Hand-over note, after a visit to a coating shop

The customer sprays metal and ceramic coatings on machine parts. Today a man holds the torch, in heat, noise and dust. They want a floor-standing six-axis industrial robot arm with its stand and torch holder. Other coaters want the same, so plan for 1,000 a year. Price matters in the middle way: not the cheapest arm, not a showpiece.

**Work**
- 16 kg at the tool face, its centre up to 150 mm in front and 100 mm to the side.
- Reach 1.55 m, from the waist's axis to the wrist's centre.
- Waist, shoulder and elbow 150°/s; wrist roll and bend 360°/s, tool turn 450°/s.
- Waist: a full turn. Wrist: roll ±180°, bend ±100°, tool turn ±360°.
- Return to taught points within 0.1 mm.
- Two shifts, often with the load held far out.

**Place**
- Spray dust everywhere: IP54. Dust lies on the floor, so the arm's feet stand at least 120 mm up.
- Stand and plugs within 1.1 × 0.9 m of floor; M16 anchors in concrete.
- At most 600 kg with stand and torch.

**Fits to**
- Tool face to ISO 9409-1, 50 mm circle.
- Their water-cooled torch: 38 mm round body, 1.7 kg, with hoses of 10 and 16 mm and a 30 mm sleeve.
- A separate cabinet with the drives: 400 V three-phase, 24 V and a serial line. Its cables must unplug, and must not be swapped by mistake.

**Service**
- With the drives off, one person can free any single axis, but never by a chance touch.
- The wrist takes the knocks. It must be exchanged on site without opening the rest of the arm.
- Lifted off its stand and set back, the arm returns within 1 mm at full reach.

The designer's answer:

**1. What each joint must hold**

The tool load's centre lies 85 + 150 = 235 mm from the bend axis and 100 mm to the side, so 255 mm away. Roll and bend each hold 16 × 9.81 × 0.255 = 40 Nm. Turn holds 16 × 9.81 × 0.10 = 16 Nm. About the shoulder, the outstretched arm with its load weighs about 950 Nm. That is an estimate, to be tested. Two shifts far out mean that these loads count against rated torque, not peak.

The links are 705 mm from shoulder to elbow, then 135 up and 755 forward to the wrist. With the elbow at its −60° end, the wrist is 1,450 mm from the shoulder. The shoulder stands 100 mm ahead of the waist, which makes 1,550.

**2. Keeping the elbow's weight off the shoulder motor**

A motor at the elbow is simpler, but then the shoulder motor holds all 950 Nm. Instead, the elbow's motor sits at the shoulder and works through a 170 mm crank and a parallel rod. The rod carries about 285 Nm to that motor, and 665 remain for the shoulder's. A load centre 150 mm beyond the tool face adds at most 16 × 9.81 × 0.15 = 24 Nm, and the rod carries that too.

The elbow's peak is held to 900 Nm. At −60° the crank stands 63° off its best angle, so the rod pulls 900 / (0.170 × cos 63°) = 11.7 kN; an emergency stop, estimated at 1,120 Nm, makes that 14.5. The rod's spherical roller bearings, 22205, are rated at about 44 kN at rest, and let the pins lean.

**3. One gear train, used three times**

A 2 kW motor gives 6.4 Nm, so the shoulder needs at least 665 / 6.4 = 104:1. One stage from a 12-tooth pinion would need over 1,200 teeth. Two spur stages, 12:140 and 14:138, give 115:1. At 94% efficiency that is 690 Nm, and 150°/s takes 2,875 rpm of the motor's 5,000.

Bought cycloid reducers would have less play. Our own train is made 3,000 times a year, and its large wheel is one piece with a hollow shaft, which at the waist lets the cables through. At 690 Nm its teeth carry 690 / 0.138 = 5.0 kN over 34 mm, hence case-hardened 16MnCr5. The price is play, which we limit by sliding each motor 0.25 mm in its pilot and by choosing each second-stage pinion from graded sizes.

The shoulder and waist wheels run in taper rollers, 32922 and 32917. The lower arm is bolted to the left wheel, and a ball bearing carries its right cheek.

**4. A wrist without motors**

Three wrist motors weigh 8.7 kg. At the wrist they would add about 8.7 × 9.81 × 0.755 = 64 Nm at the elbow, and sit in the spray. They go behind the elbow, and drive through a forearm tube with two shafts nested inside.

| Axis | Ratio | Rated | Needed |
|---|---|---|---|
| roll | 50.8:1 | 70 Nm | 40 Nm |
| bend | 55:1 | 60 Nm | 40 Nm |
| turn | 55:1 | 20 Nm | 16 Nm |

The bevel pinion's bearing limits bend, and the mitre gears limit turn; the motors could give more. Their peaks are held to 85 and 40 Nm, but in an emergency stop the brakes can put up to 2 × 55 = 110 Nm on them. The share that reaches the gears must be worked out before release; if it is too much, weaker brakes are needed.

The tool flange's neck is 20 mm across. Roll's 170 Nm peak puts 170 / 0.235 = 723 N on the load. At the front bearing, 180 mm away, that bends the neck by 723 × 180 / 785 = 166 MPa, against a yield of about 650 in 42CrMo4; the 15 mm seat behind it sees about as much. Fatigue at the fillets and bearing seats must still be worked out. A separate hardened sleeve carries the seal, so the neck itself stays tough.

**5. Iron below, aluminium above**

Base, frame, lower arm, crank, rod and forearm tube are ductile iron, for stiffness. The elbow housing, motor plate, wrist housing and tilt body are A356, since iron there would weigh 2.7 times as much at the end of the arm.

**6. Stopping, and letting go by hand**

A full turn rules out a fixed waist stop. A 20 mm pin in the base tilts 13° each way, so the lug passes the middle before it stops. At 1,200 Nm the lug pushes with 1,200 / 0.264 = 4.5 kN, up to 65 mm above the pocket's edge: 4,545 × 65 / 785 = 376 MPa in 42CrMo4, which yields at about 750. Rubber ends the shoulder and elbow. The blow of an arm that runs into pin or rubber at full speed is not in these sums, and must be added before release.

Every motor has a spring brake. Six buttons on the base lift one brake each, but only while a seventh is held, and all lie sunk in an 8 mm guard.

**7. Cables, hoses and dust**

The harness rises through a 55 mm tube in the waist, and takes the twist over 590 mm of loose jacket. One branch climbs inside the lower arm. Power and signal plugs have unlike inserts and coding pins. The power contacts are rated 16 A and 830 V, against an 11.5 A peak and about 800 V on a braking drive.

Torch hoses run outside in seven clips, so a leak cannot reach the gears. Lip seals, O-rings, gaskets and split glands close the housings.

**8. Stand and torch holder**

A welded stand, 140 mm high, spreads six anchors. Two 35 mm sleeves locate the arm on it, 520 mm apart. The torch sits in a ring on a 12 mm stem.

**Making, at 1,000 a year**
- Housings and links: sand casting, which allows cored hollows for the price of a pattern. Gear rooms open at flat seams, and walls have draft.
- Main wheels: forged, turned, hobbed, hardened, ground.
- Other spur gears: turned, hobbed, hardened, ground. Bevels: milled, hardened and lapped in pairs.
- Pins, shafts, sleeves: turned; bearing and seal seats ground.
- Plates and brackets: laser-cut. Gaskets: die-cut. Dampers, boot and caps: moulded.
- Bought: motors with brake and resolver, bearings, seals, plugs, glands, buffers.

**Assembly and service**
1. Build the waist train into the frame from below, close its cover, and bolt on the base.
2. Lower the arm between the gear cases and bolt on its bearing carrier.
3. Push in the shoulder wheels; bolt one to the arm, and draw the crank onto the other.
4. Fit pinion shafts, gear covers and motors; set the play.
5. Build the upper arm on a bench, set it on the elbow, push in the journals.
6. Fit the rod, then the finished wrist.
7. Draw in the harness, close the lids, fill with oil.
8. Bolt the arm to its stand; fit torch and hoses.

To exchange the wrist, drain it and undo four M8 screws. It slides off the turn shaft, and a seal between the shafts keeps the elbow's oil in.

**Check against the brief**

The brake board's pulses and the longer loop of hose, both asked for below, are not in the model yet and hold up its release.
- 16 kg at 1.55 m: to be tested; by estimate the shoulder needs 665 of its 690 Nm at full reach, where the lower arm leans 80°, and about 675 with that arm level. This 2% is the thinnest torque margin.
- Load offset: met, 40 of 60 Nm and 16 of 20.
- Speeds: met for each axis alone; the tool turn needs the most, 75 × 55 = 4,125 of 5,000 rpm. Shoulder and elbow together the same way would need 5,750 rpm, so the controller slows them; the wrist axes share in the same way.
- Waist ±180°, roll ±200°, turn ±400°: met on the bare arm. With the torch on, the full roll and turn are missed, as its hoses are clipped to the elbow housing and would wind round the wrist; for the waist, the hoses' slack down to the floor is to be worked out and tested. Question to the buyer: how much of both does the torch need?
- Bend: ±120° on the bare arm. Missed with the torch on, where the hoses allow only 85 to 120°. They need a longer loop to the elbow, drawn back by a spring; its length is to be tried over ±100°, and it may weigh up to the 13 kg that torch and holder, about 3 kg, leave of the 16.
- 0.1 mm: to be tested from one side. Missed on reversal: waist play alone gives about 0.4 mm at full reach. So the controller creeps up to each taught point from the same side, at the cost of a short detour and some time; the test must show that the waist does not coast through its play.
- Two shifts: to be tested, for the motors' heat and the gears' life. First the shoulder motor's root-mean-square load over a spraying cycle must be calculated, since holding alone can take 675 Nm; if starts and stops lift it above 690, a larger motor or a higher ratio is needed.
- IP54: to be tested.
- Feet 120 mm up: met, 140.
- Floor space: met, about 955 × 800 mm; M16 anchors fit, but their pull in the customer's concrete is still to be calculated.
- 600 kg: met by estimate, 508.
- Tool face: met. The 50 mm circle, the centring recess, the pin hole and the four M6 threads at 90° agree with ISO 9409-1. Six threads 60° apart would hold the torch as well, but with the pin in, the nearest would lie 15°, or 6.5 mm, off a standard tool's holes. The torch adapter has the same four.
- Torch and cabinet connections: met, with a 38.1 mm ring, clips for 10, 16 and 30 mm, and two coded plugs.
- Freeing one axis: met for one brake at a time, while the cabinet still gives 24 V, but the drives are coupled, so freeing the shoulder, roll or bend also moves joints after it. Missed for an arm left unslung: it drops, and the elbow's rubber cannot stop a free fall. So the handbook has the arm slung first, and the brake board must also lift each brake only in short pulses, so that an unslung arm sinks instead; their length is to be worked out and tested.
- Wrist exchange: met in layout; time to be tested.
- Return to the stand: met on the drawn fits, about ±0.2 mm.
- Price: not costed.

Other weak spots: crank and rod move in the open, so the arm runs only inside a fence. The controller keeps the torch off the floor. Thick places in the frame, base and lower arm may hold voids, so first castings are X-rayed.

design.py (build123d, millimetres) builds the pieces and their assembly, and ends with product, the parts list, where each made piece names the folder of its shop programs. Its other words: bodies: what moves as one, the first standing still; joins: how the copies of a body hold; joints: a tree, each at 0 in the pose drawn; loops: pins that close a linkage; couples: gears, screws, belts and cables; followers: pushed along until they touch; cables: drawn only; order: each copy with the way it comes from, and how far; show: about six seconds of the product at work; stands: false if it is held, hung or bolted down; mounted: what a wall, door or bench holds; pushed: stays until it is moved on; bends: pressed aside as the other moves; yearly: how many are made in a year; spec: the ratings, loads, sizes and flows of such a product; drives: what moves each axis; tools: tool points with their payload; harnesses: wires and cables with their ends, holds and runs, cut to length. Part 1 of 5:

FILE: design.py
"""Six-axis parallel-rod robot, 16 kg at 1.55 m, on its riser, with a thermal spray torch."""
import math
from collections import defaultdict, namedtuple
from contextlib import contextmanager

from build123d import *


# A machined hole or seat: kind is drill, tap, ream, sink (flat bottom), bore (a seat with a lead-in), groove (in a bore), ring (an O-ring's groove in a face) or slot (between its two spots).
Cut = namedtuple("Cut", "kind spots way d depth above pitch", defaults=(1, 0))
# Involute teeth between two places on a piece's axis; each gear of a pair is thinned by half their play.
Spur = namedtuple("Spur", "module teeth shift start end play")
# Straight bevel teeth with their apex at the origin, for a mate at right angles.
Bevel = namedtuple("Bevel", "module teeth mate face pressure")
# A turned piece: where it starts, then (diameter, up to) steps; a third number makes the step a cone to that diameter. Fillets are (shoulder, radius).
Turned = namedtuple("Turned", "start outside inside edge fillets", defaults=((), 0.5, ()))
Bearing = namedtuple("Bearing", "kind bore outside width cup grams")
PX, NX, PY, NY, PZ, NZ = (1, 0, 0), (-1, 0, 0), (0, 1, 0), (0, -1, 0), (0, 0, 1), (0, 0, -1)


def polar(radius, angle, centre=(0, 0)):
    return centre[0] + radius * math.cos(math.radians(angle)), centre[1] + radius * math.sin(math.radians(angle))


def circle_of(diameter, count, first=0, centre=(0, 0)):
    return [polar(diameter / 2, first + 360 * k / count, centre) for k in range(count)]


def at_x(x, points):
    return [(x, p[0], p[1]) for p in points]


def at_y(y, points):
    return [(p[0], y, p[1]) for p in points]


def at_z(z, points):
    return [(p[0], p[1], z) for p in points]


def shifted(points, by):
    return [(p[0] + by[0], p[1] + by[1], *p[2:]) for p in points]


def symmetric(half):
    """The corners of an outline from those on its -y side."""
    return [*half, *[(p[0], -p[1], *p[2:]) for p in half[::-1] if p[1]]]


def oblong(x0, x1, y0, y1, r=0):
    return [(x0, y0, r), (x1, y0, r), (x1, y1, r), (x0, y1, r)]


def apart(a, b):
    return a.module * (a.teeth + b.teeth) / 2


def tip(gear):
    return gear.module * (gear.teeth + 2 + 2 * gear.shift)


def dowel_slot(dowels):
    """The ends of the slot for the second of two dowels; it points at the first, so it clocks the cover whatever their distance."""
    (x0, y0), (x1, y1) = dowels
    return [polar(hand * DOWEL_SLACK, math.degrees(math.atan2(y1 - y0, x1 - x0)), (x1, y1)) for hand in (-1, 1)]


def lip_lead(small, large):
    """The length of a 30 degree cone that leads a seal's lip on, as in ISO 6194."""
    return round((large - small) / 2 / math.tan(math.radians(30)), 1)


# ---- Axes and pose
RISER_H = 140
SHOULDER = (-100, 615)
LOWER_ARM, ELBOW_OFFSET, FOREARM, FLANGE = 705, 135, 755, 85
CRANK, CRANK_DIP = 170, 3
POSE = {1: 0, 2: 3, 3: 7, 4: 0, 5: 90, 6: 0}
RANGE = {1: (-180, 180), 2: (-100, 110), 3: (-60, 65), 4: (-200, 200), 5: (-120, 120), 6: (-400, 400)}
SPEED = {1: 150, 2: 150, 3: 150, 4: 360, 5: 360, 6: 450}
PAYLOAD_KG, ROBOT_KG = 16, 380

# ---- Shop standards
PITCH = {3: 0.5, 4: 0.7, 5: 0.8, 6: 1, 8: 1.25, 10: 1.5, 12: 1.75, 16: 2}
CAP_HEAD = {3: (5.5, 2.5), 4: (7, 3), 5: (8.5, 4), 6: (10, 5), 8: (13, 6), 10: (16, 8), 16: (24, 14)}  # ISO 4762: head, key
DRAFT, LEAD_IN = 1.5, 0.8
# Play of the meshes. Spur teeth are ground after hardening, and bevel gears are lapped in pairs
SET_PLAY = 0.04  # set at assembly, by sliding the motor or shimming the bevel gears
FIXED_PLAY = 0.06  # on fixed centres, where bores, run-out and a cold start take up to 0.04 of it
MATCHED_PLAY = 0.03  # the pinion is chosen for its case and wheel, from grades of tooth thickness 0.01 apart
MOTOR_SHIFT = 0.25  # how far a motor slides in its pilot's bore, each way
DOWEL_SLACK = 1  # how far a cover's second dowel may lie off along its slot, each way
KEY_HEIGHT = {5: 5, 6: 6, 8: 7}  # DIN 6885, by width
ZERO_HOLE = (4, 4)  # with an axis at zero, a gauge's two pins enter such a hole in each of its links
SLIP, TIGHT = 0.03, 0.04  # taken off a sliding shaft, added to a pressed one
SNUG, K5 = 0.015, 0.01  # the interference of a ring or pinion that a shoulder or pin also holds, and of a small bearing or gear on its shaft
FLOAT = 0.015  # G6 or g6: the room at a bearing's ring that must slide
SHIM = 0.5  # a pack of shims, chosen at assembly to preload a pair of taper rollers or to set a bevel gear's mesh
CORD, RING_WIDTH, RING_DEPTH = 2, 2.5, 1.6  # O-rings are squeezed by 20% and fill 79% of their groove
GASKET_T, GASKET_GAP, FOAM_T, FOAM_GAP = 1, 0.8, 5, 3.5  # rubber and foam gaskets, free and fitted
STUB_TIP, STUB_ROOT = 0.8, 1.05  # bevel addendum and dedendum, in modules
BEARINGS = {  # ISO 355 and ISO 15
    "32922": Bearing("taper roller", 110, 150, 25, 20, 1250),
    "32917": Bearing("taper roller", 85, 120, 23, 18, 770),
    "30206": Bearing("taper roller", 30, 62, 17.25, 14, 230),
    "30204": Bearing("taper roller", 20, 47, 15.25, 12, 125),
    "32904": Bearing("taper roller", 20, 37, 12, 9, 56),
    "30202": Bearing("taper roller", 15, 35, 11.75, 10, 55),
    "61826": Bearing("sealed ball", 130, 165, 18, 18, 930),
    "61812": Bearing("ball", 60, 78, 10, 10, 110),
    "6205": Bearing("ball", 25, 52, 15, 15, 130),
    "22205": Bearing("sealed spherical roller", 25, 52, 23, 23, 220),
    "6002": Bearing("ball", 15, 32, 9, 9, 30),
    "3002": Bearing("double-row angular-contact ball", 15, 32, 13, 13, 45),
    "6001": Bearing("ball", 12, 28, 8, 8, 22),
}
CUP_SEAT = {name: b.outside - (0.09 if b.outside > 100 else 0.05) for name, b in BEARINGS.items() if b.kind == "taper roller"}  # still tight when warm
CAGE_ROOM = {"32922": (140, 5), "32917": (112, 4), "30206": (54, 3), "30204": (41, 3), "32904": (32, 2), "30202": (30, 2)}  # diameter and depth left free behind a cup
SEALS = {110: (130, 8), 100: (120, 12), 60: (72, 8), 40: (62, 7), 32: (47, 7), 26: (37, 7), 12: (18, 3)}  # ISO 6194: outside, width
WAVE_WASHER, WAVE_GAP = (21, 27, 0.3, 2.2), 2  # bore, outside, thickness and height; it is 3 high when free, and presses in a gap of 1.2 to 2.7

# ---- Gear train of axes 1 to 3: z runs outward along the axis, from the robot's middle plane
MAIN_WHEEL, MAIN_PINION = Spur(2, 138, -0.3, 134, 168, MATCHED_PLAY), Spur(2, 14, 0.3, 132, 170, MATCHED_PLAY)
INPUT_WHEEL, INPUT_PINION = Spur(1.25, 140, -0.4, 171, 189, SET_PLAY), Spur(1.25, 12, 0.4, 170, 191, SET_PLAY)
MAIN_CENTRES, INPUT_CENTRES = apart(MAIN_WHEEL, MAIN_PINION), apart(INPUT_WHEEL, INPUT_PINION)
HUB_FACE, SEAL_FACE, OUTER_BOSS, MOTOR_FACE = 84, 98, 196, 250
MAIN_CONES, PINION_CONES = (137, 192), (130, 193)  # the shoulders that the inner and outer bearing stand on
MAIN_CUPS = (MAIN_CONES[0] - BEARINGS["32922"].width, MAIN_CONES[1] + SHIM + BEARINGS["32917"].width)
PINION_CUPS = (PINION_CONES[0] - BEARINGS["30204"].width, PINION_CONES[1] + SHIM + BEARINGS["30204"].width)
HUB_D, HUB_BORE, HUB_END, HUB_SEAL, HUB_STEP, HUB_ROOM = 110, 62, 213, 205, 108, 70
HUB_SEAL_BACK = MAIN_CUPS[0] - CAGE_ROOM["32922"][1]
HUB_SCREWS, HUB_DOWEL = circle_of(88, 12, 15), [polar(44, 0)]
MAIN_WHEEL_BLANK = Turned(HUB_FACE, [(HUB_D, MAIN_CONES[0]), (122, 142), (tip(MAIN_WHEEL), MAIN_WHEEL.end), (98, MAIN_CONES[1]), (85, HUB_END)], [(HUB_BORE, HUB_STEP), (HUB_ROOM, HUB_SEAL), (72, HUB_END)], 1)
MAIN_WEB = (144, 158, 122)  # its two faces, and the radius inside the rim
MAIN_WHEEL_CUTS = [Cut("tap", at_z(HUB_FACE, HUB_SCREWS), PZ, 10, 19), Cut("ream", at_z(HUB_FACE, HUB_DOWEL), PZ, 8, 11)]
INPUT_SEAT, INPUT_KEY, INPUT_KEY_AT = 22, (6, 18, 3.5), 181
PINION_SHAFT = Turned(116, [(20, PINION_CONES[0]), (24, MAIN_PINION.start), (tip(MAIN_PINION), MAIN_PINION.end), (INPUT_SEAT + TIGHT, 192), (20, 207)])
INPUT_WHEEL_BLANK = Turned(MAIN_PINION.end, [(40, INPUT_WHEEL.start), (tip(INPUT_WHEEL), INPUT_WHEEL.end), (32, PINION_CONES[1])], [(INPUT_SEAT, PINION_CONES[1])])
MOTOR_SHIELD = 203  # the motor's pilot runs on into the gear case as an end shield, with the brake and the front bearing in it
MOTOR_NOSE, MOTOR_PIN_AT, MOTOR_SOCKET, PINION_SHANK = 192, 198, 222, 12
MOTOR_PINION = Turned(INPUT_PINION.start, [(tip(INPUT_PINION), INPUT_PINION.end), (PINION_SHANK + SNUG, MOTOR_SOCKET)])
WAIST_Z = 106  # the height in the base at which the waist train's z starts
WAIST_PINION = (MAIN_CENTRES, 0)
WAIST_MOTOR_ANGLE, TRAIN_ANGLE = -72, -70
WAIST_MOTOR = polar(INPUT_CENTRES, WAIST_MOTOR_ANGLE, WAIST_PINION)
CASE_PINION, CASE_MOTOR = polar(MAIN_CENTRES, TRAIN_ANGLE), polar(MAIN_CENTRES + INPUT_CENTRES, TRAIN_ANGLE)
MOTOR_SQUARE, MOTOR_LENGTH, MOTOR_PILOT, MOTOR_CIRCLE, MOTOR_FLANGE, MOTOR_RING = 100, 118, 80, 115, 12, 88

# ---- Base
BASE_UNDER, BASE_TOP, BASE_ROOF, BASE_DRAFT, FOOT_H, SOLE_D = 8, 140, 125, 3, 50, 56
BASE_DRUM, BASE_WALL = [(-22, 0, 258), (200, -150, 42), (200, 150, 42)], 10
BASE_BOLTS = [(170, -260), (170, 260), (-304, 0)]
GUIDE_D, GUIDE_SEAT = 35, 8  # two sleeves round the rear bolts locate the base on its riser
GUIDE_SLEEVE = Turned(-4, [(GUIDE_D - SLIP, GUIDE_SEAT - 0.2)], [(18, GUIDE_SEAT - 0.2)])
SIDE_FOOT = [(*BASE_BOLTS[0], 38), (160, -195, 30), (-60, -219, 33)]
FOOT_RIB = [(z, [(-48, -190), (-48, -249), (x, y, 8), (x, -190)]) for z, x, y in ((FOOT_H - 1, 134, -284), (70, 124, -262), (100, 120, -248))]  # it sweeps down from the drum to the foot's edge
FRONT_FOOT = symmetric([(-334, -40, 14), (-250, -100, 8)])
FRONT_GUSSET = [(45, oblong(-316, -262, -46, -32, 3)), (104, oblong(-275, -264, -44, -34, 3))]
REAR_KNEE, REAR_TOP, REAR_HALF = (420, 30), (366, 180), 194
REAR_SLOPE = (REAR_KNEE[0] - REAR_TOP[0]) / (REAR_TOP[1] - REAR_KNEE[1])
REAR_ROWS = [(REAR_KNEE[1], 133), (100, 140), (REAR_TOP[1], 270)]  # height, front
BASE_SEAT, BASE_SCREW_FACE = WAIST_Z + HUB_FACE, 165
BASE_NECK = [(0, 130), (127, 130), (126, 152, 4), (94, 163, 6), (92, 180, 3), (63, 181, 3)]
BASE_MOAT = [(100, 137), (164, 137), (172, 141), (100, 141)]
BASE_NECK_TOP, BASE_DOME = (62, BASE_SEAT + 3), [(0, 120), (76, 120)]
BASE_RIB, BASE_RIB_ANGLES, BASE_RIB_LOW = oblong(82, 272, -6, 6, 2), (38, 90, 145, -38, -90, -145), 78
STOP_PAD, STOP_TOP, STOP_FACE = oblong(-282, -226, -64, 64, 10), 143, -277
STOP_POCKET, STOP_FLOOR, STOP_X, STOP_PIVOT = oblong(-300, -251.5, -27, 27, 8), 56, -264, 72
BOOT_SCREWS = [(-258, -48), (-258, 48)]
PANEL = Plane(((REAR_KNEE[0] + REAR_TOP[0]) / 2, 0, (REAR_KNEE[1] + REAR_TOP[1]) / 2), x_dir=PY, z_dir=(1, 0, REAR_SLOPE))
PANEL_WINDOW, PANEL_SCREWS = oblong(-138, 138, -52, 50, 8), [(u, v) for u in (-148, 0, 148) for v in (-61, 59)]
# A bulkhead and a ledge close the boards' room off from the open drum; both plates are screwed down on pips, which set their gaskets' squeeze
FLOOR_SCREWS, FLOOR_Z, FLOOR_WINDOW = [(x, y) for x in (222, 394) for y in (-168, 0, 168)], BASE_UNDER + 8, oblong(234, 382, -156, 156, 10)
BULKHEAD_X, BULKHEAD_T, GROMMET_AT, GROMMET_D, PIP_D = 208, 8, (-8, 74), 50, 11
BRACKET_HOLES, EARTH_REACH, BASE_BRACKET = (30, 57), 90, ((244, -16, 112), -90)
EARTH_STUD, EARTH_SPOT, LUG_T = (*polar(EARTH_REACH, BASE_BRACKET[1], BASE_BRACKET[0]), BASE_BRACKET[0][2]), 0.6, 0.8  # the spot face is left bare
BASE_CUTS = [
    Cut("drill", at_z(BASE_TOP, circle_of(296, 3, 60)), NZ, 8.5, 18),  # drains of the moat
    Cut("tap", at_z(BASE_BRACKET[0][2], [polar(far, BASE_BRACKET[1], BASE_BRACKET[0]) for far in (*BRACKET_HOLES, EARTH_REACH)]), PZ, 6, 11),
    Cut("drill", at_z(FOOT_H, BASE_BOLTS), NZ, 18.5, FOOT_H),
    Cut("sink", [EARTH_STUD], PZ, 12, EARTH_SPOT),
    Cut("ream", [(0, 93, 171)], NY, *ZERO_HOLE),
    Cut("sink", at_z(FOOT_H, BASE_BOLTS), NZ, 34, 2),
    Cut("bore", at_z(0, BASE_BOLTS[:2]), PZ, GUIDE_D, GUIDE_SEAT),
    Cut("bore", [(0, 0, BASE_NECK_TOP[1])], NZ, HUB_D + SLIP, 3),
    Cut("sink", [(0, 0, BASE_SEAT)], NZ, HUB_BORE + 2, 26),
    Cut("drill", at_z(BASE_SEAT, HUB_SCREWS), NZ, 11, 28),
    Cut("sink", at_z(BASE_SCREW_FACE - 2, HUB_SCREWS), PZ, 18, 2),
    Cut("ream", at_z(BASE_SEAT, HUB_DOWEL), NZ, 8, 10),
    Cut("tap", at_z(STOP_TOP, BOOT_SCREWS), NZ, 6, 14),
    Cut("tap", at_z(FLOOR_Z, FLOOR_SCREWS), PZ, 5, 8),
    Cut("tap", [(STOP_POCKET[1][0], 0, STOP_PIVOT)], PX, 8, 28, 3),
    Cut("ream", [(STOP_POCKET[1][0], 0, STOP_PIVOT)], PX, 10, 11, 3),
    Cut("tap", [tuple(PANEL.from_local_coords(p)) for p in at_z(FOAM_GAP, PANEL_SCREWS)], tuple(-PANEL.z_dir), 6, 8),
]

# ---- Frame
TUB_SEAM, TUB_KNEE, TUB_TOP, TUB_FLOOR, TUB_ROOF = 238, 312, 346, 334, 322
TUB_FRONT, TUB_CORNER, TUB_HALF = -198, -150, 170
TUB = [(TUB_FRONT, 0, 300), (TUB_CORNER, -TUB_HALF, 28), (45, -TUB_HALF, 60), (256, -152, 22), (276, -40, 90), (262, 75, 80), (170, 128, 60), (45, TUB_HALF, 60), (TUB_CORNER, TUB_HALF, 28)]
TUB_SCREWS = [*[polar(157, a) for a in range(60, 301, 30)], (140, -148), (238, -134), (258, -20), (238, 68), (165, 110)]
TUB_DOWELS = [polar(157, 165), (250, 28)]
TUB_PLUGS = [(208, 42, TUB_TOP), (-100, 65, TUB_FLOOR)]
APRON_LEAN, APRON_TOP, APRON_BACK = 0.42, 540, -20
APRON_NOTCH = [(-98, 398, 20), (98, 398, 20), (126, 430, 30), (174, 560), (-174, 560), (-126, 430, 30)]
SADDLE = [(-158, TUB_FLOOR, 10), (48, TUB_FLOOR, 8), (60, 580), (-262, 580)]
CASE_R, CASE_INNER, CASE_FLOOR, CASE_SEAM = 170, 120, 129, 175
CASE = [(0, 0, CASE_R), (*CASE_MOTOR, 86)]
WHEEL_ROOM, INPUT_ROOM = 288, 184
CASE_BOSS, CASE_BOSS_TOP = 198, 132
CASE_SCREWS = [*[polar(156, 14 + 100 * k / 3) for k in range(7)], (-72, -158), (-6, -237), polar(73, TRAIN_ANGLE, CASE_MOTOR), (157, -180), (157, -64)]
CASE_DOWELS, CASE_PLUGS = [polar(156, 192), polar(156, 36)], [CASE_MOTOR, polar(122, 60), polar(122, 150)]
EYE, EYE_D, EYE_LUG = (143, 132), 44, (148, 170)
EYE_OUTLINE = [(0, 129, 40), (125, 30, 38), (*EYE, 38)]
CARRIER_SCREWS, CARRIER_FACE, CARRIER_PILOT = circle_of(174, 6), 96, 150
BUFFER_R, BUFFER_Y, BUFFER_D, BUFFER_H, BUFFER_STUD, BUFFER_SEAT, LUG_HALF, OVERRUN = 128, 92, 40, 30, 12, 32, 14, 1
BUFFER_TURNS = [(Pos(SHOULDER[0], 0, SHOULDER[1]) * Rot(0, -angle - hand * OVERRUN, 0), hand) for angle, hand in zip(RANGE[2], (-1, 1))]
BUFFERS = [turn * Plane((-hand * (LUG_HALF + BUFFER_H), y, BUFFER_R), x_dir=PY, z_dir=(hand, 0, 0)).location for y in (-BUFFER_Y, BUFFER_Y) for turn, hand in BUFFER_TURNS]
SYNC_PAD = oblong(-52, 4, 250, 278, 4)
MAST_AT, FRAME_BRACKETS = ((-8, -41, TUB_TOP), 200), [((112, -44, TUB_TOP), -90), ((112, 62, TUB_TOP), 90)]  # where the upright stands, and the way its foot runs
MAST_PAD = [(*polar(far, MAST_AT[1], MAST_AT[0]), 15) for far in BRACKET_HOLES]  # it keeps the mast's screws out of the oil
TUBE_BOSS_TOP, TUBE_COLLAR = TUB_FLOOR + 5, TUB_FLOOR + 3
TUBE_MOUTH, TUBE_BORE = TUBE_COLLAR + 4, 55
CABLE_TUBE = Turned(200, [(60, TUBE_COLLAR - 15), (60 + TIGHT, TUBE_COLLAR), (71, TUBE_MOUTH)], [(TUBE_BORE, TUBE_MOUTH)], 1)
# The cap's thin cone follows the harness's jacket, and its lip wipes it; the knife cut by which it goes round the harness isn't drawn
WAIST_CAP = [(8.5, 16), (10, 16), (26, 5, 2), (37.5, 5, 3), (38, 0), (TUBE_BORE / 2 + 0.3, 0), (TUBE_BORE / 2 + 0.2, -8), (TUBE_BORE / 2 - 1, -10), (24, -10), (23.5, 4), (8.5, 14.5)]
FRAME_CUTS = [
    Cut("tap", at_z(TUB_SEAM, TUB_SCREWS), PZ, 8, 17),
    Cut("ream", at_z(TUB_SEAM, TUB_DOWELS[:1]), PZ, 8, 12),
    Cut("slot", at_z(TUB_SEAM, dowel_slot(TUB_DOWELS)), PZ, 8, 12),
    Cut("bore", [(0, 0, WAIST_Z + OUTER_BOSS)], PZ, CUP_SEAT["32917"], MAIN_CUPS[1] - OUTER_BOSS),
    Cut("sink", [(0, 0, WAIST_Z + MAIN_CUPS[1])], PZ, *CAGE_ROOM["32917"]),
    Cut("bore", at_z(WAIST_Z + PINION_CUPS[1] - 13, [WAIST_PINION]), PZ, CUP_SEAT["30204"], 13),
    Cut("sink", at_z(WAIST_Z + PINION_CUPS[1], [WAIST_PINION]), PZ, *CAGE_ROOM["30204"]),
    Cut("sink", [(0, 0, TUBE_BOSS_TOP)], NZ, 72, TUBE_BOSS_TOP - TUBE_COLLAR),
    Cut("bore", [(0, 0, TUBE_COLLAR)], NZ, 60, 12),
    Cut("bore", at_z(WAIST_Z + MOTOR_FACE, [WAIST_MOTOR]), NZ, MOTOR_PILOT + 2 * MOTOR_SHIFT, MOTOR_FACE - MOTOR_SHIELD + 2),
    Cut("ring", at_z(WAIST_Z + MOTOR_FACE, [WAIST_MOTOR]), NZ, MOTOR_RING + CORD, RING_DEPTH),
    Cut("tap", at_z(WAIST_Z + MOTOR_FACE, circle_of(MOTOR_CIRCLE, 4, 45, WAIST_MOTOR)), NZ, 8, 16),
    *[cut for hand, way in ((-1, PY), (1, NY)) for cut in (
        Cut("tap", at_y(hand * CASE_SEAM, shifted(CASE_SCREWS, SHOULDER)), way, 8, 18),
        Cut("ream", at_y(hand * CASE_SEAM, shifted(CASE_DOWELS, SHOULDER)), way, 8, 10),
        Cut("bore", at_y(hand * CASE_BOSS_TOP, [SHOULDER]), way, CUP_SEAT["32922"], CASE_BOSS_TOP - MAIN_CUPS[0]),
        Cut("sink", at_y(hand * MAIN_CUPS[0], [SHOULDER]), way, *CAGE_ROOM["32922"]),
        Cut("bore", at_y(hand * HUB_SEAL_BACK, [SHOULDER]), way, SEALS[HUB_D][0], HUB_SEAL_BACK - CARRIER_FACE + 4),
        Cut("bore", at_y(hand * CASE_FLOOR, shifted([CASE_PINION], SHOULDER)), way, CUP_SEAT["30204"], CASE_FLOOR - PINION_CUPS[0]),
        Cut("sink", at_y(hand * PINION_CUPS[0], shifted([CASE_PINION], SHOULDER)), way, *CAGE_ROOM["30204"]),
    )],
    Cut("drill", at_y(CASE_BOSS_TOP, shifted(CARRIER_SCREWS, SHOULDER)), NY, 9, CASE_BOSS_TOP - CARRIER_FACE + 4),
    Cut("groove", at_y(CARRIER_FACE, [SHOULDER]), NY, CASE_BOSS + 4, 6, 0),  # the carrier's face and register, cut from behind in line with the bearing seat
    Cut("groove", at_y(SEAL_FACE + 0.5, [SHOULDER]), NY, CARRIER_PILOT, 6, 0),
]
FRAME_JIG_CUTS = [
    Cut("tap", TUB_PLUGS, NZ, 20, 20, 1, 1.5),
    Cut("tap", [(*polar(far, angle, at), at[2]) for at, angle in (MAST_AT, *FRAME_BRACKETS) for far in BRACKET_HOLES], NZ, 6, 9),
    *[Cut("tap", at_y(hand * CASE_INNER, shifted(CASE_PLUGS, SHOULDER)), (0, hand, 0), 10, 11, 1, 1) for hand in (-1, 1)],
    *[Cut("tap", [tuple(place.position)], tuple(-place.z_axis.direction), 8, BUFFER_STUD + 3, 2) for place in BUFFERS],
    Cut("ream", at_y(-SEAL_FACE - 8, [polar(CASE_BOSS / 2, 0, SHOULDER)]), NX, *ZERO_HOLE),
]

# ---- Waist cover and gear covers
WAIST_COVER_T, WAIST_SKIRT, WAIST_SKIRT_D = 12, 196, 222
STOP_LUG, STOP_LUG_LOW = oblong(196, 267, -6, 6, 3), 200
WAIST_DRAINS = [(-128, 32), (106, 79), WAIST_MOTOR]
DRAIN_BOSS, WAIST_SPOT = TUB_SEAM - WAIST_COVER_T - 4, 2  # screw heads and drain plugs bear on spot faces
WAIST_COVER_SEATS = [Cut("sink", at_z(TUB_SEAM - WAIST_COVER_T, TUB_SCREWS), PZ, 15, WAIST_SPOT), Cut("sink", at_z(DRAIN_BOSS, WAIST_DRAINS), PZ, 18, WAIST_SPOT)]
WAIST_COVER_CUTS = [
    Cut("drill", at_z(TUB_SEAM, TUB_SCREWS), NZ, 9, WAIST_COVER_T + 1),
    Cut("ream", at_z(TUB_SEAM, TUB_DOWELS), NZ, 8, 7.5),
    Cut("bore", [(0, 0, TUB_SEAM)], NZ, CUP_SEAT["32922"], TUB_SEAM - WAIST_Z - MAIN_CUPS[0]),
    Cut("sink", [(0, 0, WAIST_Z + MAIN_CUPS[0])], NZ, *CAGE_ROOM["32922"]),
    Cut("bore", [(0, 0, WAIST_Z + HUB_SEAL_BACK)], NZ, SEALS[HUB_D][0], WAIST_Z + HUB_SEAL_BACK - WAIST_SKIRT - 2),
    Cut("bore", at_z(TUB_SEAM, [WAIST_PINION]), NZ, CUP_SEAT["30204"], TUB_SEAM - WAIST_Z - PINION_CUPS[0]),
    Cut("sink", at_z(WAIST_Z + PINION_CUPS[0], [WAIST_PINION]), NZ, *CAGE_ROOM["30204"]),
    Cut("ream", [(0, WAIST_SKIRT_D / 2 - 1, WAIST_SKIRT + 8)], NY, *ZERO_HOLE),
    Cut("tap", at_z(DRAIN_BOSS, WAIST_DRAINS), PZ, 10, 12, 1, 1),
]
COVER_TOP, COVER_ROOF, COVER_SEAT = 202, 192, 190
COVER_PAD_FOOT, COVER_PAD_DRAFT = COVER_TOP - 6, 2.5
COVER_DOME = [(0, 195), (160, 195), (158, 202), (128, 216, 90), (90, 224), (88, 228, 2), (0, 228)]
COVER_HOLLOW = [(0, 165), (138, 165), (136, 186, 6), (112, 206, 10), (73, 212, 3), (71, 196, 2), (0, 196)]
COVER_PLUG, COVER_KNOB, COVER_BOSS_TOP = (92, 63), (-110, -20), 222
COVER_HOLES = [polar(98, a) for a in (112, -4, 228)]
COVER_RIBS = [[(MAIN_CENTRES - 6, hand * 31, 6), (MAIN_CENTRES + 46, hand * 44, 6)] for hand in (-1, 1)]
GEAR_COVER_CUTS = [
    Cut("sink", at_z(COVER_TOP, CASE_SCREWS[:9] + CASE_SCREWS[10:]), NZ, 32, COVER_TOP - COVER_SEAT, 14),
    Cut("sink", at_z(COVER_TOP, CASE_SCREWS[9:10] + CASE_DOWELS), NZ, 20, COVER_TOP - COVER_SEAT, 14),
    Cut("drill", at_z(CASE_SEAM, CASE_SCREWS), PZ, 9, 17),
    Cut("ream", at_z(CASE_SEAM, CASE_DOWELS[:1]), PZ, 8, 16),
    Cut("slot", at_z(CASE_SEAM, dowel_slot(CASE_DOWELS)), PZ, 8, 16),
    Cut("bore", [(0, 0, OUTER_BOSS)], PZ, CUP_SEAT["32917"], MAIN_CUPS[1] - OUTER_BOSS),
    Cut("sink", [(0, 0, MAIN_CUPS[1])], PZ, *CAGE_ROOM["32917"]),
    Cut("bore", at_z(COVER_ROOF, [CASE_PINION]), PZ, CUP_SEAT["30204"], PINION_CUPS[1] - COVER_ROOF),
    Cut("sink", at_z(PINION_CUPS[1], [CASE_PINION]), PZ, *CAGE_ROOM["30204"]),
    Cut("bore", at_z(MOTOR_FACE, [CASE_MOTOR]), NZ, MOTOR_PILOT + 2 * MOTOR_SHIFT, MOTOR_FACE - MOTOR_SHIELD + 2),
    Cut("ring", at_z(MOTOR_FACE, [CASE_MOTOR]), NZ, MOTOR_RING + CORD, RING_DEPTH),
    Cut("tap", at_z(MOTOR_FACE, circle_of(MOTOR_CIRCLE, 4, 45 + TRAIN_ANGLE, CASE_MOTOR)), NZ, 8, 16),
    Cut("sink", at_z(COVER_BOSS_TOP, [COVER_PLUG]), NZ, 28, 3, 3),
    Cut("tap", at_z(COVER_BOSS_TOP - 3, [COVER_PLUG]), NZ, 20, 22, 1, 1.5),
    Cut("tap", at_z(COVER_BOSS_TOP + 3, COVER_HOLES), NZ, 6, 20),
]

# ---- Lower arm: z runs from the shoulder axis to the elbow
ARM_ROWS = [(-15, -92, 42, 68), (100, -122, 40, 68), (470, -104, 37, 68), (535, -88, 37, 68), (565, -78, 35, 58), (660, -45, 32, 58), (LOWER_ARM, -36, 32, 58)]  # z, front, rear, half width
ARM_WALL, ARM_CHAMFER, CHEEK_INNER, CHEEK_D = 8, 17, 56, 192
CHEEK_OUTER = (HUB_FACE + 3, 82)  # left, right
ARM_ARCH = [(-CHEEK_INNER, -110), (CHEEK_INNER, -110), (CHEEK_INNER, 55, 20), (28, 108, 16), (-28, 108, 16), (-CHEEK_INNER, 55, 20)]
CRANK_WINDOW, DAMPER_WINDOW, EYE_WINDOW = oblong(-30, 55, 40, 196, 14), oblong(-17, 17, 440, 560, 3), oblong(-25, 25, 520, 600, 8)
DAMPER_PAD, DAMPER_SCREW = oblong(-27, 52, 444, 508, 5), (38, 476)
ARM_BRIDGE = oblong(-26, -13, 462, 548, 5)  # it crosses the hollow, and backs the rod's damper
CHEEK_HOLES = range(125, 210, 12)
HEAD_SLOT, HEAD_D, HEAD_HALF = oblong(-27, 27, 578, 770, 20), 80, 64
ARM_LUG, LUG_END = oblong(-LUG_HALF, LUG_HALF, BUFFER_R - 25, BUFFER_R + 22, 4), BUFFER_Y + BUFFER_D / 2
LUG_ROOT = oblong(2 - LUG_HALF, LUG_HALF - 2, 86, BUFFER_R, 4)
GATE_PAD = oblong(-13, 13, 110, 134, 3)  # the flat that fettling leaves
ELBOW_CUP, SUPPORT_SEAT, GUARD_D = 39, 60, 20
ELBOW_SLEEVE = Turned(-ELBOW_CUP, [(GUARD_D + 0.08, ELBOW_CUP)], [(13, ELBOW_CUP)], 0.8)  # it keeps the harness off the tie rod, and the grease in
DAMPER_Z, DAMPER_SCREW_X = 468, -76
RAIL_SCREWS, ARM_PAD = [(-30, 455), (-30, 495)], oblong(-46, -16, 440, 510, 5)
ARM_PAD_FACES = (ARM_ROWS[2][2] - ARM_WALL - 4, ARM_ROWS[2][2] + 4)
ARM_HOLES, ARM_CLIPS = [(DAMPER_SCREW_X, DAMPER_Z), (-60, 125)], [(5, 400), (-5, 335)]
LOWER_ARM_CUTS = [
    Cut("bore", [(0, -CHEEK_OUTER[0], 0)], PY, HUB_D + SLIP, 3),
    Cut("drill", at_y(-HUB_FACE, HUB_SCREWS), PY, 11, 30),
    Cut("ream", at_y(-HUB_FACE, HUB_DOWEL), PY, 8, 10),
    Cut("bore", [(0, CHEEK_OUTER[1], 0)], NY, 165 - SNUG, CHEEK_OUTER[1] - SUPPORT_SEAT),
    Cut("ream", [(CHEEK_D / 2 - 1, -72, 0), (HEAD_D / 2, -32, LOWER_ARM)], NX, *ZERO_HOLE),
    *[cut for hand, way in ((-1, PY), (1, NY)) for cut in (
        Cut("bore", [(0, hand * HEAD_HALF, LOWER_ARM)], way, CUP_SEAT["30206"], HEAD_HALF - ELBOW_CUP),
        Cut("sink", [(0, hand * ELBOW_CUP, LOWER_ARM)], way, *CAGE_ROOM["30206"]),
        Cut("bore", [(0, hand * (ELBOW_CUP - CAGE_ROOM["30206"][1]), LOWER_ARM)], way, GUARD_D, 10),
        Cut("tap", at_y(hand * ARM_ROWS[1][3], ARM_HOLES), way, 8, 12),
    )],
]
ARM_JIG_CUTS = [
    Cut("drill", at_x(ARM_PAD_FACES[1], RAIL_SCREWS), NX, 4.5, 17),
    Cut("tap", at_x(ARM_PAD_FACES[1], [DAMPER_SCREW]), NX, 8, 19),
    Cut("tap", at_y(ARM_ROWS[1][3], ARM_CLIPS), NY, 6, 11),
    *[Cut("tap", at_y(-72, [polar(CHEEK_D / 2 - 1, angle)]), at_y(0, [polar(-1, angle)])[0], 6, 10) for angle in CHEEK_HOLES],  # for a cam that limits the range
]
# The taper rollers on the left locate the arm, so the support bearing slides on its carrier
CARRIER = Turned(SUPPORT_SEAT - 1, [(130 - SLIP, SUPPORT_SEAT + BEARINGS["61826"].width + 1.5), (140, HUB_FACE), (CASE_BOSS - 4, CARRIER_FACE), (CARRIER_PILOT - SLIP, SEAL_FACE)], [(114, SEAL_FACE)])
CARRIER_CUTS = [Cut("tap", at_z(CARRIER_FACE, CARRIER_SCREWS), NZ, 8, 15)]

# ---- Crank (z along the shoulder axis) and parallel rod
LEVER_FACE, CRANK_WEB, PIN_SEAT = 19, 50, 30
# The crank is drawn onto its wheel from outside, by a disc on the step in the wheel's bore
CRANK_PILOT_END, CRANK_SCREWS, CLAMP_BACK = HUB_FACE + 4, circle_of(42, 6, 30), HUB_STEP + 20
CLAMP_DISC = Turned(HUB_STEP, [(HUB_ROOM - 0.2, CLAMP_BACK)], (), 0.3)
CLAMP_DISC_CUTS = [Cut("drill", at_z(CLAMP_BACK, CRANK_SCREWS), NZ, 10.5, CLAMP_BACK - HUB_STEP + 1)]
CRANK_OUTLINE, CRANK_HUB = [(0, 0, 57), (CRANK, 0, 31)], 111
CRANK_CUTS = [
    Cut("tap", at_z(CRANK_PILOT_END, CRANK_SCREWS), NZ, 10, 23),
    Cut("ream", at_z(HUB_FACE, HUB_DOWEL), NZ, 8, 10),
    Cut("bore", [(CRANK, 0, LEVER_FACE)], PZ, PIN_SEAT, CRANK_WEB - LEVER_FACE + 1),
]
ROD_HALF, ROD_EYE, ROD_EYE_LEFT, ROD_EYE_RIGHT = 14, 66, 20, 16
ROD = [(-16, 0), (22, 0), (32, 70, 90), (34, 150, 120), (8, 255, 90), (8, 470, 90), (30, 565, 120), (24, LOWER_ARM), (-12, LOWER_ARM), (-2, 570, 90), (-24, 474, 120), (-24, 251, 120), (2, 146, 90), (0, 70, 90)]
ROD_GUSSET, ROD_GUSSET_HALF = [(6, 585), (10, LOWER_ARM), (-24, LOWER_ARM), (-56, 690, 8), (-58, 648, 10), (-14, 615, 30)], 9
# Spherical rollers let the pins lean under load; the collar of each pin runs in a lip of the eye, and keeps the rod from rocking
ROD_BEARING, PIN_COLLAR, EYE_GROOVE, EYE_CLIP = BEARINGS["22205"], 45, (55, 2.15), 2  # DIN 472
ROD_BEARING_HALF = ROD_BEARING.width / 2
ROD_CUTS = [
    Cut("bore", at_y(-ROD_EYE_LEFT, [(0, 0), (0, LOWER_ARM)]), PY, ROD_BEARING.outside - SNUG, ROD_EYE_LEFT + ROD_BEARING_HALF),
    Cut("sink", at_y(ROD_BEARING_HALF, [(0, 0), (0, LOWER_ARM)]), PY, PIN_COLLAR + 0.4, ROD_EYE_RIGHT - ROD_BEARING_HALF + 0.5),
    Cut("groove", at_y(-ROD_BEARING_HALF - EYE_GROOVE[1], [(0, 0), (0, LOWER_ARM)]), PY, *EYE_GROOVE, 0),
    Cut("drill", at_y(-ROD_HALF, [(13, 52), (-36, 660)]), PY, 6.6, 2 * ROD_HALF + 1),  # it is screwed down through these
]
# Each pin is pressed in, and a screw draws its collar onto the face; in the aluminium lever its seat is two diameters long
CLIP_GROOVE, CLIP_WIDTH = 23.9, 1.3  # DIN 471
CRANK_PIN_END, ROD_PIN_END, PIN_TIP = CRANK_WEB - 1, LEVER_FACE + 62, -ROD_BEARING_HALF - 4.5
CRANK_PIN, ROD_PIN = [Turned(PIN_TIP, [(ROD_BEARING.bore + K5, ROD_BEARING_HALF), (31, ROD_BEARING_HALF + 1), (PIN_COLLAR, LEVER_FACE), (PIN_SEAT + TIGHT, end)], fillets=[(ROD_BEARING_HALF, 0.5), (LEVER_FACE, 0.8)]) for end in (CRANK_PIN_END, ROD_PIN_END)]
PIN_GROOVE = (-ROD_BEARING_HALF - CLIP_WIDTH, -ROD_BEARING_HALF)
CRANK_PIN_CUTS, ROD_PIN_CUTS = [[Cut("tap", [(0, 0, end)], NZ, 10, 20)] for end in (CRANK_PIN_END, ROD_PIN_END)]

# ---- Gears behind the forearm: z runs rearward along axis 4, from the elbow
ROLL_WHEEL, ROLL_PINION = Spur(1.5, 120, -0.35, -80, -62, FIXED_PLAY), Spur(1.5, 13, 0.35, -82, -60, FIXED_PLAY)
ROLL_INPUT, BEND_WHEEL, TURN_WHEEL = Spur(1, 66, -0.4, -51, -41, SET_PLAY), Spur(1, 120, -0.4, -51, -41, SET_PLAY), Spur(1, 120, -0.4, -37, -27, SET_PLAY)
LONG_PINION, SHORT_PINION = Spur(1, 12, 0.4, -52, -40, SET_PLAY), Spur(1, 12, 0.4, -38, -26, SET_PLAY)
WRIST_MOTOR_FACE, WRIST_MOTOR_NOSE, WRIST_PIN_AT, WRIST_SOCKET, WRIST_SHANK, WRIST_PIN = -5, -22, -12, -4, 9, 3
WRIST_SQUARE, WRIST_MOTOR_LENGTH, WRIST_PILOT, WRIST_CIRCLE, WRIST_MOTOR_FLANGE, WRIST_RING = 72, 153, 40, 82, 8, 48
MOTOR_PANEL, MOTOR_PANEL_DEPTH = oblong(-17, 17, 14, 147, 3), 0.6
ROLL_MOTOR_R, MOTOR_DROOP = 74, 8
ROLL_CENTRES = apart(ROLL_WHEEL, ROLL_PINION)
ROLL_ANGLE = 90 + math.degrees(math.acos((ROLL_MOTOR_R**2 + ROLL_CENTRES**2 - apart(ROLL_INPUT, LONG_PINION) ** 2) / (2 * ROLL_MOTOR_R * ROLL_CENTRES)))
ROLL_SHAFT_AT = polar(ROLL_CENTRES, ROLL_ANGLE)
WRIST_MOTORS = {4: (0, ROLL_MOTOR_R), 5: polar(apart(BEND_WHEEL, LONG_PINION), 180 + MOTOR_DROOP), 6: polar(apart(TURN_WHEEL, SHORT_PINION), -MOTOR_DROOP)}
TUBE_CONES, TUBE_END, ROLL_HUB_END = (-256, -105), -55, -72
TUBE_CUPS = (TUBE_CONES[0] + BEARINGS["32917"].width, TUBE_CONES[1] - BEARINGS["32917"].width)
ROLL_SEAT, ROLL_KEY, ROLL_KEY_AT = 82, (8, 25, 4), -91.5
ROLL_WHEEL_BLANK = Turned(TUBE_CONES[1], [(100, ROLL_WHEEL.start), (tip(ROLL_WHEEL), ROLL_WHEEL.end)], [(ROLL_SEAT, ROLL_HUB_END), (160, ROLL_WHEEL.end)])
ROLL_BEARINGS, ROLL_PIN_AT, CROSS_PIN = (-92, -31), -37, 4
# The roll and turn shafts stand on their front bearings; each rear bearing slides in the motor plate, where a wave washer presses it forward
LIGHT_SEAT = 12 + K5
ROLL_SHAFT = Turned(ROLL_BEARINGS[0], [(12, -84), (16, ROLL_PINION.start), (tip(ROLL_PINION), ROLL_PINION.end), (16, ROLL_INPUT.start), (LIGHT_SEAT, ROLL_BEARINGS[1] + 8)])
ROLL_INPUT_BLANK = Turned(ROLL_INPUT.start, [(tip(ROLL_INPUT), ROLL_INPUT.end), (20, -33), (16, ROLL_BEARINGS[1])], [(12, ROLL_BEARINGS[1])])
BEND_SEAT, BEND_KEY, BEND_KEY_AT = 25 + K5, (5, 12, 3), -48
BEND_WHEEL_BLANK = Turned(TUBE_END, [(34, BEND_WHEEL.start), (tip(BEND_WHEEL), BEND_WHEEL.end)], [(25, BEND_WHEEL.end)])
TURN_BEARING, TURN_PIN_AT = -18.5, -23
TURN_WHEEL_BLANK = Turned(TURN_WHEEL.start, [(tip(TURN_WHEEL), TURN_WHEEL.end), (20, -19.5), (16, TURN_BEARING)], [(12, TURN_BEARING)])

# ---- Elbow housing, in A356-T6 like the wrist housing and the tilt body: x runs rearward from the elbow axis, z up
AXIS_4 = (0, ELBOW_OFFSET)
HOUSING_FRONT, GEARCASE_FRONT, GEARCASE_FLOOR, GEARCASE_SEAM = -272, -98, -84, -50
BARREL = [(0, HOUSING_FRONT), (83, HOUSING_FRONT, 4), (84, -256, 3), (80, -252, 3), (81, -195, 60), (92, -110, 20), (98, -92), (0, -92)]
BARREL_CORE = [(0, -280), (55, -280), (55, -226), (70, -218, 6), (76, -144, 6), (55, -136), (55, -70), (0, -70)]
GEARCASE = [(-48, -105, 22), (48, -105, 22), (112, -52, 24), (112, 52, 30), (54, 122, 30), (-2, 144, 30), (-70, 144, 30), (-112, 56, 30), (-112, -52, 24)]
GEARCASE_SCREWS, LOW_SCREWS = [(-102, 38), (102, 38), (54, 104), (-2, 132), (-84, 84)], [(-40, -95), (40, -95)]
GEARCASE_DOWELS = [(103, -18), (-62, 130)]
EAR_INNER, EAR_OUTER, EAR_BOSS = 67, 95, 90
EAR_NECK = [(0, 40), (GEARCASE_SEAM - 6, 40, 10), (GEARCASE_SEAM - 6, 90)]  # each ear runs up into the gear case, just clear of the motor plate
EAR = [(-258, 132), (-205, 46, 120), (-135, -26, 110), (-70, -46, 100), (0, -43), *EAR_NECK, (-165, 98, 20)]
EAR_TAPER = [(-270, -70), (-160, -EAR_OUTER - 1), (-160, -120), (-270, -120)]
EAR_RIB = [(-168, 92, 4), (-118, 22, 50), (-84, -2, 4), (-72, 8, 4), (-92, 80, 4)]
EAR_BRIDGE = [(-212, 68, 4), (-100, 50, 4), (-92, 110), (-212, 110)]
ROD_PIVOT = polar(CRANK, -CRANK_DIP)
# The rod pulls well off the right ear's plane, so its lever is 45 thick from the barrel to the pin, and the elbow cap lies sunk in it
LEVER_END, LEVER_BACK, LEVER_BOSS, LEVER_SCREW_SEAT = ROD_PIVOT[0] + 39, GEARCASE[2][0], 56, 99

LEVER = [(-182, 102, 10), (-166, 18, 60), (-112, -44, 110), (-16, -80, 130), (LEVER_END, -42, 35), (LEVER_END, 27, 35), (10, 42, 60), (GEARCASE_SEAM - 4, 41, 10), (GEARCASE_SEAM - 4, 102)]
LEVER_ROOT, CAP_POCKET = [(30, EAR_INNER - 7, 14), (36, EAR_INNER + 1), (0, EAR_INNER + 1)], [(0, 0, 50), (0, 60, 50)]
SIDE_PAD, SIDE_PAD_FACE, SIDE_PAD_HOLES = oblong(-178, -118, 112, 190, 8), 94, [(-166, 124), (-130, 124), (-166, 178), (-130, 178)]
EAR_HOLES, GEARCASE_PLUGS = [(-60, -22), (-150, 24)], shifted([(-54, 108), (-18, 116)], AXIS_4)
SIDE_BOSSES, HOUSING_PLUG, BOSS_FACE = [(-196, 104), (-190, 186)], (-240, 146), 88
OIL_WAY = (HOUSING_FRONT, -66, HOUSING_PLUG[1])  # it leads from that plug past the front cup into the barrel, and is plugged at its mouth
HOSE_BOSS, GEARCASE_HALF, LEVER_CLIPS = (-220, ELBOW_OFFSET), GEARCASE[2][0], [(110, -14), (-125, 30)]
ELBOW_HOUSING_CUTS = [
    Cut("bore", at_x(HOUSING_FRONT, [AXIS_4]), PX, CUP_SEAT["32917"], TUBE_CUPS[0] - HOUSING_FRONT),
    Cut("sink", at_x(GEARCASE_FLOOR, [AXIS_4]), NX, 123, GEARCASE_FLOOR - TUBE_CONES[1]),
    Cut("bore", at_x(TUBE_CONES[1], [AXIS_4]), NX, CUP_SEAT["32917"], TUBE_CONES[1] - TUBE_CUPS[1]),
    *[Cut("sink", at_x(x, [AXIS_4]), way, *CAGE_ROOM["32917"]) for x, way in zip(TUBE_CUPS, (PX, NX))],
    Cut("bore", at_x(GEARCASE_FLOOR, shifted([ROLL_SHAFT_AT], AXIS_4)), NX, 28 - SNUG, GEARCASE_FLOOR - ROLL_BEARINGS[0]),
    Cut("sink", at_x(ROLL_BEARINGS[0], shifted([ROLL_SHAFT_AT], AXIS_4)), NX, 22, 1),
    Cut("tap", at_x(GEARCASE_SEAM, shifted(GEARCASE_SCREWS + LOW_SCREWS, AXIS_4)), NX, 6, 15),
    Cut("ream", at_x(GEARCASE_SEAM, shifted(GEARCASE_DOWELS, AXIS_4)), NX, 6, 8),
    *[Cut("bore", [(0, hand * (EAR_OUTER + 2), 0)], (0, -hand, 0), 50, EAR_OUTER - EAR_INNER + 3) for hand in (-1, 1)],
    Cut("bore", at_y(LEVER_FACE, [ROD_PIVOT]), PY, PIN_SEAT, ROD_PIN_END - LEVER_FACE + 2),
    Cut("drill", at_y(LEVER_BACK, [ROD_PIVOT]), NY, 10.5, LEVER_BACK - ROD_PIN_END),
    Cut("sink", at_y(LEVER_BACK, [ROD_PIVOT]), NY, 22, LEVER_BACK - LEVER_SCREW_SEAT),
    Cut("tap", at_y(-SIDE_PAD_FACE, SIDE_PAD_HOLES), PY, 6, 9),
    Cut("tap", at_y(-BOSS_FACE, SIDE_BOSSES), PY, 8, 10),
    Cut("tap", at_y(GEARCASE_HALF, [HOSE_BOSS]), NY, 8, 17),
    Cut("tap", at_y(LEVER_BACK, LEVER_CLIPS), NY, 6, 12),
    Cut("tap", at_y(-BOSS_FACE, [HOUSING_PLUG]), PY, 10, 11, 1, 1),
    Cut("drill", at_y(-BOSS_FACE + 11, [HOUSING_PLUG]), PY, 4, BOSS_FACE - 11 + OIL_WAY[1]),
    Cut("drill", [OIL_WAY], PX, 5, 58),
    Cut("tap", [OIL_WAY], PX, 6, 12),
    *[Cut("drill", at_y(y, EAR_HOLES), way, 6.6, abs(y) - EAR_INNER + 2) for y, way in ((-EAR_OUTER - 4, PY), (LEVER_BACK, NY))],  # it is screwed down through these
    Cut("tap", at_x(GEARCASE_FRONT, GEARCASE_PLUGS), PX, 10, 16, 1, 1),
]
ELBOW_ZERO_CUTS = [Cut("ream", [(EAR_BOSS / 2, -EAR_INNER - 8, 0)], NX, *ZERO_HOLE), Cut("ream", [(HOUSING_FRONT + 8, 83.5, ELBOW_OFFSET)], NY, *ZERO_HOLE)]
JOURNAL_SHOULDER, JOURNAL_FLOOR, JOURNAL_END = ELBOW_CUP + BEARINGS["30206"].width, 88, 110
# A journal is pressed into its ear only: it slides into its cone (g6), so no press force passes the rollers, and its shoulder sets their preload
JOURNAL = Turned(ELBOW_CUP + 1, [(BEARINGS["30206"].bore - FLOAT, JOURNAL_SHOULDER), (40, EAR_INNER), (50 + TIGHT, EAR_OUTER - 1), (50, JOURNAL_END)], [(12.5, JOURNAL_FLOOR), (34, JOURNAL_END)], 0.8)
JOURNAL_THREAD = (50, 1.5, JOURNAL_END, EAR_OUTER + 1)
CAP_D, CAP_TOP, CAP_WALL = 88, 113, 2.5
CAP_SPIGOT = [(17, CAP_TOP - CAP_WALL), (16.9, 107), (17.4, 106.5), (16.5, 102), (14.8, 102), (14.5, CAP_TOP - CAP_WALL)]  # its barb is 0.8 tight in the journal
ELBOW_CAP = [(0, CAP_TOP), (CAP_D / 2 - 0.5, CAP_TOP, 3.5), (CAP_D / 2, EAR_OUTER + 2), (CAP_D / 2 - CAP_WALL, EAR_OUTER + 2), (CAP_D / 2 - 0.5 - CAP_WALL, CAP_TOP - CAP_WALL, 1), *CAP_SPIGOT, (0, CAP_TOP - CAP_WALL)]

# ---- Motor plate, rear box and lid, in the gears' frame
PLATE_ROOF, PLATE_STEP = -19, (-42, -84)
PLATE_SCREW_SEAT, NOTCH_FLOOR = -12, -22
PLATE_NOTCHES = [(x + math.copysign(5, x), y) for x, y in GEARCASE_SCREWS[:2]]
MOTOR_PLATE_CUTS = [
    Cut("drill", at_z(GEARCASE_SEAM, GEARCASE_SCREWS), PZ, 6.6, 39),
    Cut("drill", at_z(GEARCASE_SEAM, LOW_SCREWS), PZ, 6.6, 9),
    Cut("ream", at_z(GEARCASE_SEAM, GEARCASE_DOWELS[:1]), PZ, 6, 9),
    Cut("slot", at_z(GEARCASE_SEAM, dowel_slot(GEARCASE_DOWELS)), PZ, 6, 9),
    Cut("bore", at_z(ROLL_BEARINGS[1], [ROLL_SHAFT_AT]), PZ, 28 + FLOAT, 8 + WAVE_GAP),
    Cut("bore", [(0, 0, PLATE_ROOF)], PZ, 28 + FLOAT, TURN_BEARING + 8 + WAVE_GAP - PLATE_ROOF),
    Cut("sink", at_z(WRIST_MOTOR_FACE, GEARCASE_SCREWS[2:]), NZ, 11, WRIST_MOTOR_FACE - PLATE_SCREW_SEAT),
    Cut("sink", at_z(WRIST_MOTOR_FACE, PLATE_NOTCHES), NZ, 22, WRIST_MOTOR_FACE - NOTCH_FLOOR),
    Cut("bore", at_z(WRIST_MOTOR_FACE, WRIST_MOTORS.values()), NZ, WRIST_PILOT + 2 * MOTOR_SHIFT, 4),
    Cut("ring", at_z(WRIST_MOTOR_FACE, WRIST_MOTORS.values()), NZ, WRIST_RING + CORD, RING_DEPTH),
    Cut("drill", at_z(WRIST_MOTOR_FACE - 4, WRIST_MOTORS.values()), NZ, 18, 11),
    Cut("tap", [p for at in WRIST_MOTORS.values() for p in at_z(WRIST_MOTOR_FACE, circle_of(WRIST_CIRCLE, 4, 45, at))], NZ, 5, 9.5),
]
REAR_BOX = [(-70, -92, 38), (66, -10, 44), (0, 84, 48), (-66, 10, 45)]
WRIST_MOTOR_BACK = WRIST_MOTOR_FACE + WRIST_MOTOR_LENGTH
# The box floats on three thick gaskets, which take up the motors' lengths; sleeves set the squeeze, and its wide holes take up the motors' shift
CUSHION_T, CUSHION_GAP, BOX_SLEEVE = 3, 2.4, (5.3, 8, 5.5)
REAR_BOX_FRONT, REAR_BOX_BACK, REAR_LID_T, BOX_WALL = WRIST_MOTOR_BACK + CUSHION_GAP, 202, 12, 4
BOX_WASHER_SEAT = WRIST_MOTOR_BACK + BOX_SLEEVE[2]
REAR_LID_SCREWS = [(-76, -120), (100, -14), (0, 123), (-102, 14)]
WRIST_END_SCREWS, WRIST_OPENING = circle_of(54, 2, 90), 40
WRIST_BOX_SCREWS = [p for at in WRIST_MOTORS.values() for p in shifted(WRIST_END_SCREWS, at)]
REAR_GLAND = (-48, -78)
REAR_BOX_CUTS = [
    Cut("tap", at_z(REAR_BOX_BACK, REAR_LID_SCREWS), NZ, 5, 12),
    Cut("sink", at_z(BOX_WASHER_SEAT + 2, WRIST_BOX_SCREWS), NZ, 17, 2),
    Cut("drill", at_z(REAR_BOX_FRONT, WRIST_BOX_SCREWS), PZ, 9, 7),
    Cut("sink", at_z(REAR_BOX_FRONT, WRIST_MOTORS.values()), PZ, WRIST_OPENING, 7),
    Cut("tap", at_z(REAR_BOX_FRONT, [REAR_GLAND]), PZ, 25, 9, 1, 1.5),
]
REAR_LID_CUTS = [Cut("drill", at_z(REAR_BOX_BACK + REAR_LID_T, REAR_LID_SCREWS), NZ, 5.5, REAR_LID_T + 1), Cut("sink", at_z(REAR_BOX_BACK + REAR_LID_T, REAR_LID_SCREWS), NZ, 10, 6)]

# ---- Wrist: x runs rearward from its centre
WRIST_REAR, WRIST_FLOOR, FORK_GAP, FORK_SEAM, FORK_FLOOR = 166, 126, 23.5, 68, 30
FORK_SLOT, FORK_SLOT_HALF, PINION_POCKET, POCKET_FLOOR = oblong(-90, 0, -33, 33), 26, oblong(48, 62, -10, 10, 3), 27.5  # room for the tilt body's hubs to pass, and for the bevel pinions
WRIST_FLANGE, WRIST_BLOCK = oblong(-73, 73, -64, 64, 22), oblong(-64, 64, -58, 58, 14)
WRIST_SCREWS, WRIST_DOWEL = [(y, z) for y in (-54, 54) for z in (-46, 46)], [(-39, -54)]
WRIST_SPIGOT, SPIGOT_BORE, SPIGOT_H = 116, 108, 4  # a ring on the forearm, turned with the bend shaft's seat, centres the wrist; the dowel clocks it
LEFT_CHEEK, RIGHT_CHEEK_D, BEVEL_ROOM = [(0, 0, 75), (76, -50, 14), (76, 50, 14)], 144, 127
CHEEK_RIBS = [[(52, hand * 46, 6), (124, hand * 8, 6)] for hand in (-1, 1)]
WRIST_PAD, WRIST_PAD_FACE, WRIST_PAD_HOLES = oblong(86, 123, -28, 28, 8), 66, [(97, 20), (97, -20), (112, -20)]
TILT_D, TILT_RIM, TILT_HUB, TILT_HALF, TILT_NOSE, TILT_NOSE_D = 126, 22, 63, 25, 70, 43
NOSE_POCKET, FLANGE_RELIEF = [(20, 40), (112, 42, 8), (124, 90), (20, 90)], [(18, 73.5), (38, 65), (58, 47, 4), (94, 47, 8), (104, 90), (18, 90)]
SHAFT_PINION, WRIST_GEAR = Spur(1, 40, 0, 0, 10, FIXED_PLAY), Spur(1, 44, 0, 0, 10, FIXED_PLAY)
BEVEL_PINION, BEVEL_WHEEL, MITRE = Bevel(2, 12, 60, 12, 22.5), Bevel(2, 60, 12, 12, 22.5), Bevel(2.5, 16, 16, 10, 20)
PINION_Y, WRIST_GEAR_LENGTH = apart(SHAFT_PINION, WRIST_GEAR), 25
PINION_BEARINGS = (67, WRIST_FLOOR - BEARINGS["6002"].width)
TILT_SEAL, TILT_BEARING, FORK_BOSS = 27, 36, 47
TILT_SHOULDER = TILT_BEARING + BEARINGS["61812"].width + SHIM
LEFT_COVER_SCREWS, SHORT_COVER_SCREW = [*[polar(69, a) for a in range(72, 289, 36)], (72, -48), (72, 48)], [(72, 0)]
LEFT_COVER_HOLES = LEFT_COVER_SCREWS + SHORT_COVER_SCREW
RIGHT_COVER_SCREWS = circle_of(135, 6, 30)
WRIST_PLUG, GEAR_POCKET = (111, 34), [(-PINION_Y, 0, 27), (PINION_Y, 0, 27)]
# A forked keeper takes each bevel pinion's thrust from the outer ring of its rear bearing
KEEPER, KEEPER_T, KEEPER_SCREWS = symmetric([(-30, -25.5, 3), (0, -25.5, 2), (0, -13.6, 1), (-13.6, -13.6, 12.5)]), 3, [(-24.5, -20.5), (-24.5, 20.5)]
KEEPER_CUTS = [Cut("tap", [(WRIST_FLOOR, hand * (PINION_Y + y), z) for y, z in KEEPER_SCREWS for hand in (-1, 1)], NX, 4, 9)]
OIL_WAY_Y, SPIGOT_FLOOR = -35, WRIST_REAR - SPIGOT_H - 0.5  # two square drillings lead from the side plug to the spigot's recess, which opens into the spur gears' pocket
